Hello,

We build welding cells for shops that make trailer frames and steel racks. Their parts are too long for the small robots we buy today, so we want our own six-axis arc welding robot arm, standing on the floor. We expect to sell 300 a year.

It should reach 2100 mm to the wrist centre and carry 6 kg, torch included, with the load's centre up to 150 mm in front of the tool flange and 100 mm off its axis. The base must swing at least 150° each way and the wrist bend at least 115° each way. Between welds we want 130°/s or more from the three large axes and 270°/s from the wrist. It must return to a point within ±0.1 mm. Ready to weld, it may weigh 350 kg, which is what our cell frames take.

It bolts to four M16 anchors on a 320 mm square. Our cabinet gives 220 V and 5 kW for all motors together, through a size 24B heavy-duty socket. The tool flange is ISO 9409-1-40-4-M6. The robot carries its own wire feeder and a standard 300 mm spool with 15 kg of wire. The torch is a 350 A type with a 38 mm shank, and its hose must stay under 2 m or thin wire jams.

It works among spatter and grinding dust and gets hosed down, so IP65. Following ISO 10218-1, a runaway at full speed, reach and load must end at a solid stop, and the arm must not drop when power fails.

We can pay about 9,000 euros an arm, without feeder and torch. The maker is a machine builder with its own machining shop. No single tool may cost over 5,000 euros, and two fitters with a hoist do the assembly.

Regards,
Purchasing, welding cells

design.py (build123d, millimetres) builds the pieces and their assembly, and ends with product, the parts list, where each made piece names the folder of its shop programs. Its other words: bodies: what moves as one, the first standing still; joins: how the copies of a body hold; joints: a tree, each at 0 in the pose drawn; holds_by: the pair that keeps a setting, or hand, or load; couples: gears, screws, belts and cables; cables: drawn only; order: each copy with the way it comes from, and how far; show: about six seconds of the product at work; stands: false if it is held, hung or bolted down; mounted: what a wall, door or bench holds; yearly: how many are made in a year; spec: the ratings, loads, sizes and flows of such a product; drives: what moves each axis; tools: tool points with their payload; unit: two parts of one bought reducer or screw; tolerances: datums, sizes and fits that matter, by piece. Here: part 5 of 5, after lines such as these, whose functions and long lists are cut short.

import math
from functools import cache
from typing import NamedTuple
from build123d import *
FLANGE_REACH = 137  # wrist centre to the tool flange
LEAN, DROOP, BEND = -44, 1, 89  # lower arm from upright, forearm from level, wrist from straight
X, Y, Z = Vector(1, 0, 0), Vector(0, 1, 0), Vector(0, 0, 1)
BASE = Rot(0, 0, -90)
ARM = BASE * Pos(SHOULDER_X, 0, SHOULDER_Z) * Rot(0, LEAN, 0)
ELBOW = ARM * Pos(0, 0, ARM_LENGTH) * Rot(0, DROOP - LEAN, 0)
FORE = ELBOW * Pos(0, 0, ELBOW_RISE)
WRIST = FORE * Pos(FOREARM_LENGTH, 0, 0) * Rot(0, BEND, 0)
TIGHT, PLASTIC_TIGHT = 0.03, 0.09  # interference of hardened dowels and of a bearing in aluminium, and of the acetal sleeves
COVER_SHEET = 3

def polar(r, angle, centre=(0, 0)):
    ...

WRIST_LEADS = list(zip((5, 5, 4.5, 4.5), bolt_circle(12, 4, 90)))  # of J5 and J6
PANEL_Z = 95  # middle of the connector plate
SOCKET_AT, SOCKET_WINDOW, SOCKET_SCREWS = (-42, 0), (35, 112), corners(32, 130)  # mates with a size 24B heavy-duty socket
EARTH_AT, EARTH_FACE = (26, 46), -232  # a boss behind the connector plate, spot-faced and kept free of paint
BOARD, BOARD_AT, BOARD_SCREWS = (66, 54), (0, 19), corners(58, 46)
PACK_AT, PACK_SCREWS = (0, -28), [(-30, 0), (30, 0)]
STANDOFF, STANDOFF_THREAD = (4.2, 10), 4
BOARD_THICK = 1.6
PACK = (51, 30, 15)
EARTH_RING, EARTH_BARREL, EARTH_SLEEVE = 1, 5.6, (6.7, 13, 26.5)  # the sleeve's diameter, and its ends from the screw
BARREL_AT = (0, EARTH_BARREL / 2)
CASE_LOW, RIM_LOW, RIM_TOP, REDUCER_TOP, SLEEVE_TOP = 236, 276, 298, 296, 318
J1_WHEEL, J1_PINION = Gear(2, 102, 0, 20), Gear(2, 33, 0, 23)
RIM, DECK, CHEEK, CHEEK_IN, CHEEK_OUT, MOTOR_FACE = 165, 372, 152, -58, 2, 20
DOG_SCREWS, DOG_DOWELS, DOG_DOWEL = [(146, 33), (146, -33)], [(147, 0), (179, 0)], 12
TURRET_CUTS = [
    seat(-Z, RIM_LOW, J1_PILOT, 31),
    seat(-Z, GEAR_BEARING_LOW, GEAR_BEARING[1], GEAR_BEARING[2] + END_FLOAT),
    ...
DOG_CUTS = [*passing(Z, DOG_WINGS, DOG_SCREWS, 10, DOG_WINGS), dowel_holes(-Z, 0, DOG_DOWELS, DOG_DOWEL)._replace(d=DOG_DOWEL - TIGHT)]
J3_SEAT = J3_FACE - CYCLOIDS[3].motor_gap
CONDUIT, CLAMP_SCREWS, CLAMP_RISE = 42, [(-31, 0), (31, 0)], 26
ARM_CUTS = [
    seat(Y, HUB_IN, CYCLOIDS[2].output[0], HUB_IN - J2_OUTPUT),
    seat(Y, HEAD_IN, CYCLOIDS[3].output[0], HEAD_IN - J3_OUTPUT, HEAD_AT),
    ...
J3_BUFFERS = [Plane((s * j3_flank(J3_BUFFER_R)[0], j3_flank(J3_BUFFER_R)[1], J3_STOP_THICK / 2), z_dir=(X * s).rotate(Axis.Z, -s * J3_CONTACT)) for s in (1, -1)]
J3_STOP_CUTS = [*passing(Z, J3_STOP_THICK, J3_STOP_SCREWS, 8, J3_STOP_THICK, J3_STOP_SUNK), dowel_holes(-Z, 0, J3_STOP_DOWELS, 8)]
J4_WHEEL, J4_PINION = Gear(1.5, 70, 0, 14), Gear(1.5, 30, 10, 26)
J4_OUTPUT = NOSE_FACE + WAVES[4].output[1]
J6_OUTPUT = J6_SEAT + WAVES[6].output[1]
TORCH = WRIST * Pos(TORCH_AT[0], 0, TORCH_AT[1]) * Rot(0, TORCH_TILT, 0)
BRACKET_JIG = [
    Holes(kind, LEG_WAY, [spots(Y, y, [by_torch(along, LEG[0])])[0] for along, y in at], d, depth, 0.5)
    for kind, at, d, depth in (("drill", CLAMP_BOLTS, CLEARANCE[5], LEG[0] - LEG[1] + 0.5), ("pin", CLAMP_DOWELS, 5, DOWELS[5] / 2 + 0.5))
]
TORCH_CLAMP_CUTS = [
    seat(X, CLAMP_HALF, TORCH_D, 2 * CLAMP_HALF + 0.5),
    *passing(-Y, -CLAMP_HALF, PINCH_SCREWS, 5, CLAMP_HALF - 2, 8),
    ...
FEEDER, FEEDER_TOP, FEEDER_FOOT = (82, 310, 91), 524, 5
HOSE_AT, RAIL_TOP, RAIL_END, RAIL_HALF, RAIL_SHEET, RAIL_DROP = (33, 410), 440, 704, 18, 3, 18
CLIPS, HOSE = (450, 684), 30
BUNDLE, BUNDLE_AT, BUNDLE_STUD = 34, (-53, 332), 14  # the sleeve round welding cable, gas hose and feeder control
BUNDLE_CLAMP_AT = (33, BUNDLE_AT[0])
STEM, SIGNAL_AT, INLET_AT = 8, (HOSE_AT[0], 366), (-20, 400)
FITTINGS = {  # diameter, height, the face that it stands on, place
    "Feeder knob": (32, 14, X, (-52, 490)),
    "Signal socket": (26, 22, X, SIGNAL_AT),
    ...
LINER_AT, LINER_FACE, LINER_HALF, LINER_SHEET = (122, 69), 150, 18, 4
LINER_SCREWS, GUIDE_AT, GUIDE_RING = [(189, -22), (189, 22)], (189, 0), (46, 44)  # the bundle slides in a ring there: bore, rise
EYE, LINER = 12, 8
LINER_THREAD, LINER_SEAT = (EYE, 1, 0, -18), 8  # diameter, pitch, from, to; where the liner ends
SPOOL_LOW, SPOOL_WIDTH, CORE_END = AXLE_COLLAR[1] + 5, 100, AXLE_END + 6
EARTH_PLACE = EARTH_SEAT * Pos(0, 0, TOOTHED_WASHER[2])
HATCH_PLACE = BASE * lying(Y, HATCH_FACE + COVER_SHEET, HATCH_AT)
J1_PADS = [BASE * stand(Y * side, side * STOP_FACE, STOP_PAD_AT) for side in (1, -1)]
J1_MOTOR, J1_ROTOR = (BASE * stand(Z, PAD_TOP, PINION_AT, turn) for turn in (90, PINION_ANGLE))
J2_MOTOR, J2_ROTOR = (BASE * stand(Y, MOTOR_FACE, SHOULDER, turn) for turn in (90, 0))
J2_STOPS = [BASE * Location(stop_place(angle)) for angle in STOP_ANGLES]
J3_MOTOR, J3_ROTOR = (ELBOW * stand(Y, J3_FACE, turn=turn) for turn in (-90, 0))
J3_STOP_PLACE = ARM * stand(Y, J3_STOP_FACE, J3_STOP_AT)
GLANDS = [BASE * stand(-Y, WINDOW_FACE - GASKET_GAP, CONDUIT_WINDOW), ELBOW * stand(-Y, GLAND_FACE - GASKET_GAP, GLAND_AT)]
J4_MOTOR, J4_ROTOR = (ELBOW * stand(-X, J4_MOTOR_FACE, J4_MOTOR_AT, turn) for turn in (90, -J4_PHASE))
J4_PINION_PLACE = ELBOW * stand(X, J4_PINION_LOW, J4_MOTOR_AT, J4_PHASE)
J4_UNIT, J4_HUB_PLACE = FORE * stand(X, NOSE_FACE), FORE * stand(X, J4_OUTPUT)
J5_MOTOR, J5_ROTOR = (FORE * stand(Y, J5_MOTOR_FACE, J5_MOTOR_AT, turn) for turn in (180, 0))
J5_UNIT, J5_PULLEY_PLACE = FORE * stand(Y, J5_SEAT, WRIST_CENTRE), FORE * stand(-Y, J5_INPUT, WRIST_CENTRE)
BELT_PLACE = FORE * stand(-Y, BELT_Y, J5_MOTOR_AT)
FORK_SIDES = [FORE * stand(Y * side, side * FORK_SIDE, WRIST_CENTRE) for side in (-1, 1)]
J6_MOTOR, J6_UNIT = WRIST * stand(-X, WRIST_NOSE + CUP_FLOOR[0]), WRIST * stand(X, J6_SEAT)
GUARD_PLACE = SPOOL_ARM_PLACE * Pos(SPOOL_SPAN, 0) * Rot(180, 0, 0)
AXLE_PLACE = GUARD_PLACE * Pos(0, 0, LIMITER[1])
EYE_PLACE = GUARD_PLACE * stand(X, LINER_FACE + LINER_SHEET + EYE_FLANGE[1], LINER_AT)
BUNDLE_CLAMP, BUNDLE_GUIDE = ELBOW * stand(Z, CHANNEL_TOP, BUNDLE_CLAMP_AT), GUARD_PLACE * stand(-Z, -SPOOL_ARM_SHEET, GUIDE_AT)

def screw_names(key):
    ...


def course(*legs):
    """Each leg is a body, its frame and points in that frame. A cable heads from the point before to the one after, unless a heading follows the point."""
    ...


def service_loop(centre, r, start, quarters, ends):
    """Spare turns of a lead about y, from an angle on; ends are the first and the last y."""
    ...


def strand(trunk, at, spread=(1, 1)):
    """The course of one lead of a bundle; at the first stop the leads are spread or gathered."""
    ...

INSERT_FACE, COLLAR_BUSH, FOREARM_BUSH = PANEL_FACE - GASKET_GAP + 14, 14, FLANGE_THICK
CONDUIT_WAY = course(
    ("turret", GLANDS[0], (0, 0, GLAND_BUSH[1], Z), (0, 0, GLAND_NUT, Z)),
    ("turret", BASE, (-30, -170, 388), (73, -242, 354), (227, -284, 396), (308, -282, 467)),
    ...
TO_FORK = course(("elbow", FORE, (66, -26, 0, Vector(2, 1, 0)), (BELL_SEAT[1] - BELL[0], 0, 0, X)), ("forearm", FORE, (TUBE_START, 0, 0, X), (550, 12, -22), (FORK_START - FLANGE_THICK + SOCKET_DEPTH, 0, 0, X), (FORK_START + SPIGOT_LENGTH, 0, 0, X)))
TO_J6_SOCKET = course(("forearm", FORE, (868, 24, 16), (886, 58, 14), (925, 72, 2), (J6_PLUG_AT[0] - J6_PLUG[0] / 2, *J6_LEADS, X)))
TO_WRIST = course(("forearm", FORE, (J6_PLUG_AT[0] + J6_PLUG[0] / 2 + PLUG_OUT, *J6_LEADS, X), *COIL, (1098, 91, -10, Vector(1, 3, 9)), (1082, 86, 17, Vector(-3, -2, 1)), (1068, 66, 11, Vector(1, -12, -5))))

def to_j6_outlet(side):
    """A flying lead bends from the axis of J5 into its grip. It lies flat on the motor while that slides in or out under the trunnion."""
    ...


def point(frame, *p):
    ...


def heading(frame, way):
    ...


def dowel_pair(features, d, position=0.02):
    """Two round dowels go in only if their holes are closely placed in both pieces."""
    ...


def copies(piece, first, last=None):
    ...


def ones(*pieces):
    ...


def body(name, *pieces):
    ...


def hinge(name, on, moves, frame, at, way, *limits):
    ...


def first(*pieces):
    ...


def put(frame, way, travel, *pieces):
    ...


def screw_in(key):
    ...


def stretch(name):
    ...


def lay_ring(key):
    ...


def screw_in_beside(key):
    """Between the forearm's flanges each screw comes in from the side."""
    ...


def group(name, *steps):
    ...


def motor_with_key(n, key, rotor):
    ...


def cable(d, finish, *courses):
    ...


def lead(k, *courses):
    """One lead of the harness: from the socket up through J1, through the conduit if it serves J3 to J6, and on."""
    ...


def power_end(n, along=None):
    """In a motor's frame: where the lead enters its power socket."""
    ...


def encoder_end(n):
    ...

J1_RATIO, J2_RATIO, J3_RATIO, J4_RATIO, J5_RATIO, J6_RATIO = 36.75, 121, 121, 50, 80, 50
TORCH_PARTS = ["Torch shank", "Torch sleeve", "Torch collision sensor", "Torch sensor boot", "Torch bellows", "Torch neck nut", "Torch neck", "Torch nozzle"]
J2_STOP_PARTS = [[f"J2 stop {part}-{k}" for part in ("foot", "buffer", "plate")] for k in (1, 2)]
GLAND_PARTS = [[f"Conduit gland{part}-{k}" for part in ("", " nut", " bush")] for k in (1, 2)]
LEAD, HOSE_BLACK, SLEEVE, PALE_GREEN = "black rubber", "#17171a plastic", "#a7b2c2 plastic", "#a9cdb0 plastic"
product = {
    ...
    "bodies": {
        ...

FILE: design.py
        **body("tool", "Tool flange", "J6 reducer output", "Flange dowel", "Bracket dowel", *copies("Clamp dowel", 1, 2), *copies("Insulating bush", 1, 4), *copies("Washer M6", 2, 5), "Torch insulator", "Torch adapter", "Torch bracket", "Torch clamp", "Hose coupling", "Spatter shield", *TORCH_PARTS),
    },

    "joins": [
        *([copy, "Battery cover-1", "press"] for copy in copies("Standoff", 1, 6)),  # clinched, with no interference on the barrel
        *([copy, "Connector plate-1", "snap"] for copy in [*copies("Blanking plug", 1, 2), "Large blanking plug-1"]),
        ["Gear bearing inner ring-1", "J1 centre gear-1", "press"],
        ["Trunnion bearing outer ring-1", "Wrist body-1", "press"],
        ["Shaft seal 60-1", "Turret-1", "press"],  # the seals' rubber rims are 0.3 over their bores, and drawn as fitted
        ["Shaft seal 40-1", "J1 motor pad-1", "press"],
        ["Shaft seal 40-2", "Turret-1", "press"],
        *([copy, "Elbow housing-1", "press"] for copy in copies("Shaft seal 30", 1, 2)),
        ["Shaft seal 90-1", "J4 seal ring-1", "press"],
        ["Shaft seal 50-1", "Wrist body-1", "press"],
        ["Forearm rear flange-1", "Forearm tube-1", "weld"],  # MAG fillet all round
        ["Forearm front flange-1", "Forearm tube-1", "weld"],  # MAG fillet all round
        ["Rail foot-1", "Cable rail-1", "weld"],  # MAG fillet outside
        ["Harness lug-1", "Connector plate-1", "weld"],  # TIG fillet on both sides
        *([parts[1], steel, "glue"] for parts in J2_STOP_PARTS for steel in parts[::2]),  # bonded by their maker
        ["J1 cable sleeve-1", "J1 cable tube-1", "press"],
        ["J4 cable sleeve-1", "Elbow housing-1", "press"],
        ["J1 cable bush-1", "Turret-1", "press"],
        ["Forearm cable bush-1", "Forearm front flange-1", "press"],
        ["J1 cable bush-2", "Harness clamp-1", "clamp"],
        *([copy, "Feeder channel-1", "press"] for copy in copies("Clinch nut M6", 1, 5)),
        *([copy, "Liner bracket-1", "press"] for copy in copies("Clinch nut M6", 6, 8)),
        *([copy, "Harness lug-1", "press"] for copy in copies("Clinch nut M6", 9, 10)),
        ["Flange dowel-1", "Tool flange-1", "press"],  # the dowels are m6 in H7, and drawn at their nominal size
        ["Bracket dowel-1", "Torch adapter-1", "press"],
        ["Flange dowel-2", "J4 hub-1", "press"],
        ["Flange dowel-3", "Wrist fork-1", "press"],
        *([copy, piece, "press"] for dowel, piece in (("Dog dowel", "J1 stop dog-1"), ("Stop dowel", "J3 stop block-1"), ("Clamp dowel", "Torch clamp-1")) for copy in copies(dowel, 1, 2)),
        ["Torch clamp-1", "Torch sleeve-1", "clamp"],
    ],
    "joints": [  # The ranges are the controller's. Buffers lie 1 to 3 degrees beyond those of J1 to J3. J6 has the bare arm's range; with this torch's hose its soft limit is set to 180 each way.
        hinge("J1", "base", "turret", BASE, (0, 0, CASE_LOW), Z, -165, 165),
        hinge("J2", "turret", "lower arm", ARM, (0, CHEEK_IN, 0), Y, -80 - LEAN, 135 - LEAN),
        hinge("J3", "lower arm", "elbow", ELBOW, (0, J3_SEAT - 24, 0), Y, -110 - (DROOP - LEAN), 70 - (DROOP - LEAN)),
        hinge("J4", "elbow", "forearm", FORE, (J4_OUTPUT, 0, 0), X, -180, 180),
        hinge("J5", "forearm", "wrist", WRIST, (0, 0, 0), Y, -130 - BEND, 130 - BEND),
        hinge("J6", "wrist", "tool", WRIST, (J6_OUTPUT, 0, 0), X, -360, 360),
        hinge("centre gear", "turret", "centre gear", BASE, (0, 0, SLEEVE_TOP), Z),
        hinge("J1 rotor", "turret", "J1 rotor", J1_ROTOR, (0, 0, 0), Z),
        hinge("J2 rotor", "turret", "J2 rotor", J2_ROTOR, (0, 0, 0), Z),
        hinge("J3 rotor", "elbow", "J3 rotor", J3_ROTOR, (0, 0, 0), Z),
        hinge("J4 wheel", "elbow", "J4 wheel", J4_UNIT, (0, 0, 0), Z),
        hinge("J4 rotor", "elbow", "J4 rotor", J4_ROTOR, (0, 0, 0), -Z),
        hinge("J5 pulley", "forearm", "J5 pulley", J5_UNIT, (0, 0, 0), Z),
        hinge("J5 rotor", "forearm", "J5 rotor", J5_ROTOR, (0, 0, 0), Z),
        hinge("J6 rotor", "wrist", "J6 rotor", J6_MOTOR, (0, 0, 0), -Z),
        {**hinge("spool", "turret", "spool", AXLE_PLACE, (0, 0, SPOOL_LOW), Z), "holds_by": ones("Spool hub core", "Spool hub")},
    ],
    "couples": [
        {"follows": "centre gear", "drive": "J1", "ratio": -J1_RATIO, "between": ones("J1 reducer input", "J1 reducer carrier"), "unit": True},
        {"follows": "J1 rotor", "drive": "centre gear", "ratio": -J1_WHEEL.teeth / J1_PINION.teeth, "between": ones("J1 pinion", "J1 centre gear")},
        {"follows": "J2 rotor", "drive": "J2", "ratio": J2_RATIO, "between": ones("J2 reducer input gear", "J2 reducer carrier"), "unit": True},
        {"follows": "J3 rotor", "drive": "J3", "ratio": -J3_RATIO, "between": ones("J3 reducer input gear", "J3 reducer carrier"), "unit": True},
        {"follows": "J4 wheel", "drive": "J4", "ratio": -J4_RATIO, "between": ones("J4 reducer input", "J4 reducer output"), "unit": True},
        {"follows": "J4 rotor", "drive": "J4 wheel", "ratio": -J4_WHEEL.teeth / J4_PINION.teeth, "between": ones("J4 pinion", "J4 gear wheel")},
        {"follows": "J5 pulley", "drive": "J5", "ratio": -J5_RATIO, "between": ones("J5 reducer input", "J5 reducer output"), "unit": True},
        {"follows": "J5 rotor", "drive": "J5 pulley", "between": ones("J5 motor pulley", "J5 reducer pulley"), "belt": "J5 belt-1"},
        {"follows": "J6 rotor", "drive": "J6", "ratio": -J6_RATIO, "between": ones("J6 reducer input", "J6 reducer output"), "unit": True},
    ],
    "drives": [
        {"joint": f"J{n}", "by": ones(f"J{n} motor stator", f"J{n} motor rotor"), "rated": rated, "peak": peak, "speed": speed, "brake": True}
        for n, rated, peak, speed in ((1, 650, 1600, 160), (2, 1100, 2700, 148), (3, 385, 800, 148), (4, 54, 150, 300), (5, 34, 74, 300), (6, 11, 30, 500))
    ],
    "tools": [{"on": "Tool flange-1", "at": point(WRIST, FLANGE_REACH, 0, 0), "payload_kg": 6}],
    # Rails, all from the cabinet (220 V, 5 kW, a cap that the drives are set to share) through the modular socket; its stop button drops the drives' contactor and so all brakes:
    #   motor phases, 310 V link, one servo drive an axis: J1 8.3 A (25 peak) and J2 13 A (33) on 40 A contacts; J3 4.5 A (13), J4 2.8 A (8), J5 1.8 A (5) and J6 1 A (3) on 16 A contacts
    #   at full speed the motors' back voltage is 160 V rms at most, of the 219 V that the link gives
    #   brakes 24 V, 3.2 A in all, from each drive's brake output: a pair in each power lead
    #   encoders 5 V, 0.15 A each, and RS-485 to each drive's feedback input: one screened lead each
    #   encoder back-up 3.6 V, 0.3 mA, from the battery through the board in the base: a pair in each encoder lead
    #   earth: the base by its own lead and screw; turret, elbow, forearm and wrist by the earth cores of their motors; the lower arm carries only sheathed leads in a plastic conduit
    #   feeder 24 V 5 A, gas, 350 A welding current and the collision sensor's stop contact, from the welder: the grey bundle, then the torch hose; feeder, torch, the liner's coupling and the spool on its plastic hub are all insulated from the arm
    "cables": [
        lead(0, course(("turret", BASE, (26, 44, 462), (58, 130, 498), (52, 240, 534), (4, 292, 576)), ("turret", J1_MOTOR, power_end(1)))),  # J1 power and brake, 4 x 1.5 + 2 x 0.5
        lead(1, course(("turret", BASE, (-26, 30, 462), (-90, 36, 486), (-128, 90, 510), (-126, 180, 570), (-84, 226, 630)), ("turret", J1_MOTOR, encoder_end(1)))),  # J1 encoder
        lead(2, course(("turret", BASE, (50, 24, 431, Vector(1, 1, 0)), (143, 117, 385, Vector(1, 1, 0))), ("turret", J2_MOTOR, power_end(2)))),  # J2 power and brake, 4 x 2.5 + 2 x 0.5
        lead(3, course(("turret", BASE, (38, 34, 420, Vector(3, 4, 0)), (156, 187, 422, Vector(3, 4, 0))), ("turret", J2_MOTOR, encoder_end(2)))),  # J2 encoder
        lead(4, course(("elbow", ELBOW, (12, -8, 108), (8, 34, 76), (2, 84, 54)), ("elbow", J3_MOTOR, power_end(3, 1)))),  # J3 power and brake, 4 x 0.75 + 2 x 0.35
        lead(5, course(("elbow", ELBOW, (22, -8, 112), (20, 34, 76), (16, 90, 64), (4, 178, 70, Y)), ("elbow", J3_MOTOR, encoder_end(3)))),  # J3 encoder
        lead(6, course(("elbow", ELBOW, (24, -22, 127, Vector(1, 4, 0))), ("elbow", J4_MOTOR, power_end(4)))),  # J4 power and brake, 4 x 0.5 + 2 x 0.25
        lead(7, course(("elbow", ELBOW, (2, -22, 130, Y)), ("elbow", J4_MOTOR, encoder_end(4)))),  # J4 encoder
        lead(8, strand(TO_FORK, WRIST_LEADS[0][1]), course(("forearm", J5_MOTOR, power_end(5)))),  # J5 power and brake, 4 x 0.35 + 2 x 0.25
        lead(9, strand(TO_FORK, WRIST_LEADS[1][1]), course(("forearm", J5_MOTOR, encoder_end(5)))),  # J5 encoder
        lead(10, strand(TO_FORK, WRIST_LEADS[2][1]), strand(TO_J6_SOCKET, (-3, 0))),  # J6 power and brake, 6 x 0.25
        lead(11, strand(TO_FORK, WRIST_LEADS[3][1]), strand(TO_J6_SOCKET, (3, 0))),  # J6 encoder
        *(cable(4.5, LEAD, strand(TO_WRIST, (side, 0)), to_j6_outlet(side)) for side in (-2.4, 2.4)),  # the J6 motor's flying leads, from their plug
        cable(4, "#9bb52c plastic", course(("base", BASE, (INSERT_FACE, SOCKET_AT[0] + 11, PANEL_Z - 50, X), (-234, -10, 48, Vector(1, 4, 1)), *service_loop((-205, 103), 30, -90, 7, (6, EARTH_AT[0]))), ("base", EARTH_PLACE, (EARTH_SLEEVE[2], *BARREL_AT, -X), (EARTH_SLEEVE[1] + 1, *BARREL_AT, -X)))),  # earth, 4 mm2, long enough to be the last lead that tightens
        *(cable(1.6, colour, course(("base", HATCH_PLACE, (x, PACK_AT[1], COVER_SHEET + PACK[2], Z), (x, -13, 32, Y), (x, BOARD_AT[1] - 17, STANDOFF[1] + BOARD_THICK + 5, -Z)))) for x, colour in ((1.25, "red plastic"), (-1.25, LEAD))),  # battery to board
        cable(6, LEAD, course(("base", HATCH_PLACE, (0, BOARD_AT[1] + 15, STANDOFF[1] + BOARD_THICK + 5, Z)), ("base", BASE, *service_loop((-203, 98), 36, 180, 3, (68, 56)), (-234, 24, 139, -Y), (-232, -18, 141, -Y), (INSERT_FACE, SOCKET_AT[0] - 2, PANEL_Z + 50, -X)))),  # six pairs from the board's six plugs to the encoder leads, with a loop that lets either cover come 200 mm off; drawn as one
        cable(CONDUIT, HOSE_BLACK, CONDUIT_WAY),  # corrugated conduit round the leads of J3 to J6
        cable(HOSE, HOSE_BLACK, course(("elbow", ELBOW, (FEEDER[1] + 44, *HOSE_AT, X), (CLIPS[1] + 30, *HOSE_AT, X)))),  # torch hose
        cable(46, HOSE_BLACK, course(("elbow", ELBOW, (CLIPS[1] + 30, *HOSE_AT, X), (908, -54, 393), (1043, -210, 351), (1225, -290, 329), (1374, -227, 244), (1340, -91, 83)), ("tool", TORCH, (-72, 0, 0, X)))),  # its corrugated sleeve; the bow to the side gives J5 its slack
        cable(BUNDLE, SLEEVE, course(("elbow", ELBOW, (FEEDER[0] - 20, *BUNDLE_AT, -X), (BUNDLE_CLAMP_AT[0] - 7, *BUNDLE_AT, -X), (-57, -62, 300, Vector(-8, -1, -7))), ("lower arm", BASE, (-668, -90, 1220), (-700, -90, 1055), (-628, -98, 858)), ("turret", BUNDLE_GUIDE, (0, 0, GUIDE_RING[1], -X)), ("turret", BASE, (-345, -120, 606), (-256, -125, 472)), ("base", BASE, (-272, -70, 340), (-340, 10, 190), (-530, 110, 17, Vector(-2, 1, 0))))),  # welding current, gas and feeder control: clamped at the feeder, it hangs free behind the arm and draws its slack from the floor through the guide ring
        cable(LINER, LEAD, course(("elbow", ELBOW, (FEEDER[0] - 20, *INLET_AT, -X)), ("elbow", BASE, (-745, -64, 1537), (-1004, -130, 1443), (-1143, -174, 1290)), ("turret", BASE, (-1180, -178, 1134), (-1124, -149, 977), (-972, -96, 884), (-735, -34, 868)), ("turret", EYE_PLACE, (0, 0, 110, -Z), (0, 0, 26, -Z), (0, 0, LINER_SEAT, -Z)))),  # wire liner, long enough for the arm at full stretch
        cable(1.2, "copper", course(("turret", EYE_PLACE, (0, 0, LINER_SEAT, -Z), (0, 0, LINER_THREAD[3] - 4, -Z)), ("turret", GUARD_PLACE, (*polar(138.6, 83), LINER_AT[1])))),  # welding wire, off the full pack
        cable(6, LEAD, course(("elbow", ELBOW, (FEEDER[1] + 22, *SIGNAL_AT, X), (404, 30, 346), (424, 14, 280), (420, -9, 187), (420, -77, 152), (420, -135, 170), (420, -161, 229), (420, -138, 292), (400, -70, 372), (CLIPS[0] - 12, 14, 404, X)))),  # collision sensor lead, with its spare loop
        cable(6, LEAD, course(("elbow", ELBOW, (FEEDER[1] + 22, SIGNAL_AT[0] + 6, SIGNAL_AT[1], X), (378, 80, 364), (396, 84, 386), (CLIPS[0] - 12, 52, 404, X)))),  # wire inching lead
        cable(6, LEAD, course(("tool", TORCH, (-60, 0, 29, X), (-28, 0, 37, X), (36, 0, 37, X)))),  # the sensor lead at the torch
    ],
    "order": [
        group("J1 reducer", first("J1 reducer case", "J1 reducer carrier", "J1 reducer input"), stretch("J1 O-ring"), lay_ring("J1 carrier"), put(BASE, Z, 40, "J1 centre gear"), screw_in("centre gear"), put(BASE, Z, 20, "Gear bearing inner ring", "Gear bearing outer ring")),
        group("J1 dog", first("J1 stop dog"), put(BASE, Z, 20, *copies("Dog dowel", 1, 2))),
        group(
            "turret",
            first("Turret"),
            put(BASE, -Z, 100, "Shaft seal 60"),
            put(BASE, -Z, 100, "@J1 reducer"),
            screw_in("J1 case"),
            put(BASE, -Z, 40, "@J1 dog"),
            screw_in("J1 dog"),
            put(BASE, Y, 30, "Shaft seal 40-2"),
            put(BASE, Y, 20, *copies("Grease plug", 2, 4)),
            lay_ring("J1 pad"),
            lay_ring("J2 motor"),
        ),
        first("Base"),
        lay_ring("J1 tube"),
        put(BASE, -Y, 20, "Grease plug-1"),
        put(BASE, Z, 60, "@turret"),
        screw_in("J1 carrier"),
        group("J1 tube", first("J1 cable tube"), put(BASE, Z, 190, "J1 cable sleeve")),
        put(BASE, -Z, 200, "@J1 tube"),
        screw_in("J1 tube"),
        group("J1 stop", first("J1 stop block"), *(step for k, place in enumerate(J1_PADS, 1) for step in (put(place, Z, 15, f"J1 stop pad-{k}"), screw_in(f"J1 pad {k}")))),
        {"put": ["@J1 stop"], "path": [[0, 0, 35], [100 * c for c in heading(BASE, -X)]]},
        screw_in("J1 stop"),
        group("J1 pad", first("J1 motor pad"), put(BASE, Z, 25, "Shaft seal 40-1"), lay_ring("J1 motor")),
        group("J1 motor", *motor_with_key(1, "Key 6x6x26-1", J1_ROTOR), put(BASE, -Z, 70, "@J1 pad"), put(BASE, -Z, 70, "J1 pinion"), put(BASE, -Z, 60, "Sealing washer-1"), put(BASE, -Z, 90, *screw_names("J1 pinion"))),
        put(BASE, Z, 130, "@J1 motor"),
        screw_in("J1 motor"),
        group("J2 reducer", first("J2 reducer case", "J2 reducer carrier", "J2 reducer input gear"), stretch("J2 O-ring"), lay_ring("J2 carrier")),
        put(BASE, -Y, 140, "@J2 reducer"),
        screw_in("J2 case"),
        group("J2 motor", *motor_with_key(2, "Key 6x6x26-2", J2_ROTOR)),
        put(BASE, Y, 80, "@J2 motor"),
        screw_in("J2 motor"),
        put(BASE, -Y, 80, "Sealing washer-2"),  # in service the input gears stay on the J2 and J3 motors, and come out with them
        put(BASE, -Y, 110, *screw_names("J2 input")),
        *[step for k, place in enumerate(J2_STOPS, 1) for step in (put(place, Z, 30, *J2_STOP_PARTS[k - 1]), put(place, Z, 80, *screw_names(f"J2 stop {k}")))],
        group("J3 stop", first("J3 stop block"), put(J3_STOP_PLACE, -Z, 15, *copies("Stop dowel", 1, 2)), *(put(J3_STOP_PLACE, face.z_dir, 15, f"Stop buffer-{k}") for k, face in enumerate(J3_BUFFERS, 1))),
        put(ARM, -Y, 80, "Lower arm"),
        screw_in("arm foot"),
        put(ARM, Y, 40, "@J3 stop"),
        screw_in("J3 stop"),
        group("J3 reducer", first("J3 reducer case", "J3 reducer carrier", "J3 reducer input gear"), stretch("J3 O-ring"), lay_ring("J3 carrier")),
        group("J3 motor", *motor_with_key(3, "Key 6x6x20", J3_ROTOR)),
        group("J4 motor", *motor_with_key(4, "Key 5x5x16-1", J4_ROTOR), put(ELBOW, X, 40, "J4 pinion"), put(J4_PINION_PLACE, Y, 12, "Set screw with thread lock-1")),
        group("J4 reducer", first("J4 reducer housing", "J4 reducer output", "J4 reducer input"), put(FORE, -X, 20, "J4 gear wheel"), put(FORE, -X, 50, *screw_names("J4 wheel")), lay_ring("J4 hub")),
        group("J4 hub", first("J4 hub"), put(FORE, X, 15, "Flange dowel-2")),
        group("J4 ring", first("J4 seal ring"), put(FORE, X, 20, "Shaft seal 90"), lay_ring("J4 ring")),
        group(
            "elbow",
            first("Elbow housing"),
            put(ELBOW, Y, 100, "Shaft seal 30-1"),
            put(ELBOW, X, 120, "J4 cable sleeve"),
            put(ELBOW, X, 160, "Shaft seal 30-2"),
            put(ELBOW, X, 20, "Grease plug-7"),
            put(ELBOW, -Y, 20, "Grease plug-8"),
            put(ELBOW, Y, 90, "Grease plug-9"),
            lay_ring("J4 motor"),
            lay_ring("J4 unit"),
            put(ELBOW, -Y, 140, "@J3 reducer"),
            screw_in("J3 case"),
            put(ELBOW, Y, 130, "@J3 motor"),
            screw_in("J3 motor"),
            put(ELBOW, -Y, 100, "Sealing washer-3"),
            put(ELBOW, -Y, 140, *screw_names("J3 input")),
            put(ELBOW, -X, 240, "@J4 motor"),
            screw_in("J4 motor"),
            put(ELBOW, X, 150, "@J4 reducer"),
            put(ELBOW, X, 70, "@J4 ring"),
            screw_in("J4 ring"),
            put(ELBOW, X, 50, "@J4 hub"),
            screw_in("J4 hub"),
            lay_ring("J4 tube"),
            lay_ring("forearm"),
            put(ELBOW, X, 170, "J4 cable tube"),
            screw_in("J4 tube"),
        ),
        put(ELBOW, Y, 60, "@elbow"),
        screw_in("arm head"),
        put(ARM, -Y, 20, *copies("Grease plug", 5, 6)),
        group("J5 motor", *motor_with_key(5, "Key 5x5x16-2", J5_ROTOR), put(FORE, -Y, 40, "J5 motor plate"), screw_in("J5 motor"), put(FORE, -Y, 30, "J5 motor pulley"), put(BELT_PLACE, Y, 12, "Set screw with thread lock-2")),
        group("tool flange", first("Tool flange"), put(WRIST, X, 20, "Flange dowel")),
        group("J6 cup", first("J6 motor cup"), lay_ring("J6 motor")),
        group("J6 motor", *motor_with_key(6, "Key 2x2x10", J6_MOTOR), put(WRIST, X, 40, "@J6 cup"), screw_in("J6 motor"), lay_ring("J6 unit")),
        group("J5 reducer", first("J5 reducer housing", "J5 reducer output", "J5 reducer input"), lay_ring("J5 output")),
        group(
            "wrist",
            first("Wrist fork"),
            put(FORE, -X, 15, "Flange dowel-3"),
            put(FORE, X, 160, "Wrist body"),
            *map(lay_ring, ("fork", "J5 unit", "trunnion", "J6 cup")),
            put(FORE, -Y, 60, "@J5 reducer"),
            screw_in("J5 case"),
            put(WRIST, Y, 150, *screw_names("J5 output")),
            put(FORE, Y, 70, "Trunnion bearing inner ring", "Trunnion bearing outer ring"),
            put(FORE, Y, 70, "Shaft seal 50"),
            put(FORE, Y, 70, "J5 trunnion"),
            screw_in("trunnion"),
            put(WRIST, X, 160, "@J6 motor"),  # its plug and leads go ahead, out through the trunnion
            screw_in("J6 cup"),
            put(FORE, Y, 40, "J6 socket", "J6 plug"),
            screw_in("J6 socket"),
            put(WRIST, X, 40, "J6 reducer housing", "J6 reducer output", "J6 reducer input"),
            screw_in("J6 case"),
            put(WRIST, X, 45, *screw_names("J6 input")),  # through the output's bore, by which the unit is also greased
            lay_ring("J6 output"),
            put(WRIST, X, 20, "@tool flange"),
            put(WRIST, X, 25, *screw_names("tool flange")),
            put(WRIST, -X, 20, "Wrist gasket"),
            put(WRIST, -X, 20, "Wrist cap"),
            screw_in("wrist cap"),
            put(FORE, -Y, 20, "J5 reducer pulley"),
            screw_in("J5 pulley"),
            put(FORE, -Y, 150, "@J5 motor"),
            stretch("J5 belt"),
            put(FORE, -Y, 10, *copies("Washer M4", 1, 4)),
            screw_in("J5 plate"),
        ),
        group("forearm", first("Forearm tube"), put(FORE, -X, 20, "Forearm rear flange"), put(FORE, X, 20, "Forearm front flange")),
        put(FORE, X, 30, "@forearm"),
        *screw_in_beside("forearm"),
        group(
            "connector plate",  # on the bench: the harness is pinned into the insert, and then clamped
            first("Connector plate"),
            put(BASE, X, 20, "Harness lug"),
            put(BASE, Y, 10, *copies("Clinch nut M6", 9, 10)),
            put(BASE, -X, 10, "Socket gasket"),
            put(BASE, -X, 30, "Socket housing", "Socket insert"),
            screw_in("socket"),
            put(BASE, -X, 15, *copies("Blanking plug", 1, 2), "Large blanking plug"),
            put(BASE, -Y, 40, "Harness clamp-1"),
            put(BASE, -Y, 60, "J1 cable bush-2"),
            put(BASE, -Y, 40, "Harness clamp-2"),
            screw_in("harness clamp"),
        ),
        put(BASE, -X, 20, "Connector gasket"),
        put(BASE, Z, 25, "J1 cable bush-1"),  # the harness is pulled in now, from the box's window to the forearm's end, and its plate lies behind the base; each split bush closes round it in turn
        put(GLANDS[0], Z, 10, "Conduit gland gasket-1"),
        put(GLANDS[0], Z, 20, *GLAND_PARTS[0]),
        screw_in("turret gland"),
        put(ARM, -Y, 110, "Conduit clamp-1"),
        screw_in("lower clamp"),
        put(ARM, -Y, 90, "Conduit clamp-2"),
        screw_in("upper clamp"),
        put(GLANDS[1], Z, 10, "Conduit gland gasket-2"),
        put(GLANDS[1], Z, 20, *GLAND_PARTS[1]),
        screw_in("elbow gland"),
        put(FORE, X, 20, "Forearm cable bush"),
        put(FORE, X, 30, "@wrist"),
        *screw_in_beside("fork"),
        put(BASE, -X, 40, "Toothed washer"),
        put(BASE, -X, 40, "Earth terminal", "Earth terminal sleeve"),
        put(BASE, -X, 40, "Washer M6-1"),
        screw_in("earth"),
        *[step for k, key in enumerate(("right cover", "left cover")) for step in (put(FORK_SIDES[k], Z, 30, f"Fork gasket-{k + 1}"), put(FORK_SIDES[k], Z, 30, f"Fork cover-{k + 1}"), screw_in(key))],
        put(ELBOW, Y, 160, "Motor cover gasket"),
        put(ELBOW, Y, 160, "J3 motor cover"),
        screw_in("motor cover"),
        put(ELBOW, -X, 20, "Back cover gasket"),
        put(ELBOW, -X, 20, "Elbow back cover"),
        screw_in("back cover"),
        put(BASE, -X, 120, "@connector plate"),
        screw_in("connector plate"),
        group("battery cover", first("Battery cover"), put(BASE, Y, 15, *copies("Standoff", 1, 6)), put(BASE, -Y, 20, "Encoder battery board", "Encoder battery"), put(BASE, -Y, 20, "Battery box"), screw_in("board")),
        put(BASE, Y, 20, "Battery gasket"),
        put(BASE, Y, 50, "@battery cover"),
        screw_in("battery cover"),
        put(BASE, -Y, 10, "Rating plate"),
        screw_in("rating plate"),
        put(BASE, -Z, 20, "Floor gasket"),
        put(BASE, -Z, 20, "Floor plate"),
        screw_in("floor plate"),
        group("spool axle", first("Spool axle"), lay_ring("guard")),
        group("liner bracket", first("Liner bracket"), put(GUARD_PLACE, Z, 10, *copies("Clinch nut M6", 6, 8)), put(EYE_PLACE, Z, 15, "Liner insulating bush"), put(EYE_PLACE, -Z, 10, "Liner insulating washer"), put(EYE_PLACE, Z, 25, "Liner coupling"), put(EYE_PLACE, -Z, 20, "Liner inlet")),
        group("spool holder", first("Spool arm"), put(BASE, Y, 20, "Spool guard"), put(BASE, Y, 10, *copies("Guard sleeve", 1, 4)), put(BASE, Y, 130, "@spool axle"), screw_in("spool axle"), put(GUARD_PLACE, X, 60, "@liner bracket"), screw_in("liner bracket"), put(BUNDLE_GUIDE, Z, 20, "Bundle guide")),
        put(BASE, -Y, 20, "@spool holder"),
        screw_in("spool arm"),
        put(BASE, Y, 130, "Spool hub core", "Spool hub"),
        screw_in("hub core"),
        put(BASE, Y, 120, "Wire spool"),
        put(BASE, Y, 30, "Spool hub cap"),
        put(ELBOW, Z, 20, *copies("Spacer", 1, 4)),
        group("channel", first("Feeder channel"), put(ELBOW, -Z, 10, *copies("Clinch nut M6", 1, 5))),
        put(ELBOW, Z, 50, "@channel"),
        screw_in("channel"),
        put(ELBOW, Z, 40, "Wire feeder", *FITTINGS),
        screw_in("feeder"),
        put(ELBOW, Z, 20, "Bundle clamp"),
        group("rail", first("Rail foot"), put(ELBOW, X, 20, "Cable rail")),
        put(ELBOW, X, 60, "@rail"),
        screw_in("rail"),
        put(ELBOW, -Z, 30, *copies("Hose clip", 1, 2)),
        screw_in("clips"),
        put(WRIST, X, 20, "Torch insulator"),
        group("torch adapter", first("Torch adapter"), put(WRIST, X, 40, "Bracket dowel")),
        put(WRIST, X, 50, "@torch adapter"),
        put(WRIST, X, 30, "Torch bracket"),
        put(WRIST, X, 45, *copies("Insulating bush", 1, 4)),
        put(WRIST, X, 10, *copies("Washer M6", 2, 5)),
        screw_in("torch mount"),
        group("torch clamp", first("Torch clamp"), put(TORCH, -Z, 12, *copies("Clamp dowel", 1, 2))),
        put(TORCH, Z, 30, "@torch clamp"),
        screw_in("torch clamp"),
        put(TORCH, X, 120, *TORCH_PARTS),
        screw_in("pinch"),
        put(TORCH, -X, 20, "Hose coupling"),
        put(WRIST, -Y, 20, "Spatter shield"),
        screw_in("shield"),
    ],
    "show": [
        {"move": {"J1": -60, "J2": 70, "J3": -50, "J4": 30, "J5": -35, "J6": 60}, "seconds": 1.6},
        {"move": {"J1": -45, "J2": 78, "J3": -48, "J4": 25, "J5": -40, "J6": 45}, "seconds": 0.6},
        {"move": {"J1": 45, "J2": 78, "J3": -48, "J4": -25, "J5": -40, "J6": -45, "spool": 90}, "seconds": 2.4, "steady": True},
        {"move": {"J1": 110, "J2": 40, "J3": -75, "J4": -100, "J5": -110, "J6": -180}, "seconds": 1.0},
        {"move": {"J1": 0, "J2": 0, "J3": 0, "J4": 0, "J5": 0, "J6": 0}, "seconds": 1.4},
    ],
    "tolerances": {
        "Turret": dowel_pair(TURRET_CUTS, DOG_DOWEL, 0.012),
        "J1 stop dog": dowel_pair(DOG_CUTS, DOG_DOWEL - TIGHT, 0.012),
        "Lower arm": dowel_pair(ARM_CUTS, 8),
        "J3 stop block": dowel_pair(J3_STOP_CUTS, 8),
        "Torch bracket": dowel_pair(BRACKET_JIG, 5),
        "Torch clamp": dowel_pair(TORCH_CLAMP_CUTS, 5),
    },
    "spec": {"grams": 297000, "volts": 220, "watts": 5000, "ip": 65, "mates": [["Tool flange-1", "PCD 40"]]},
}
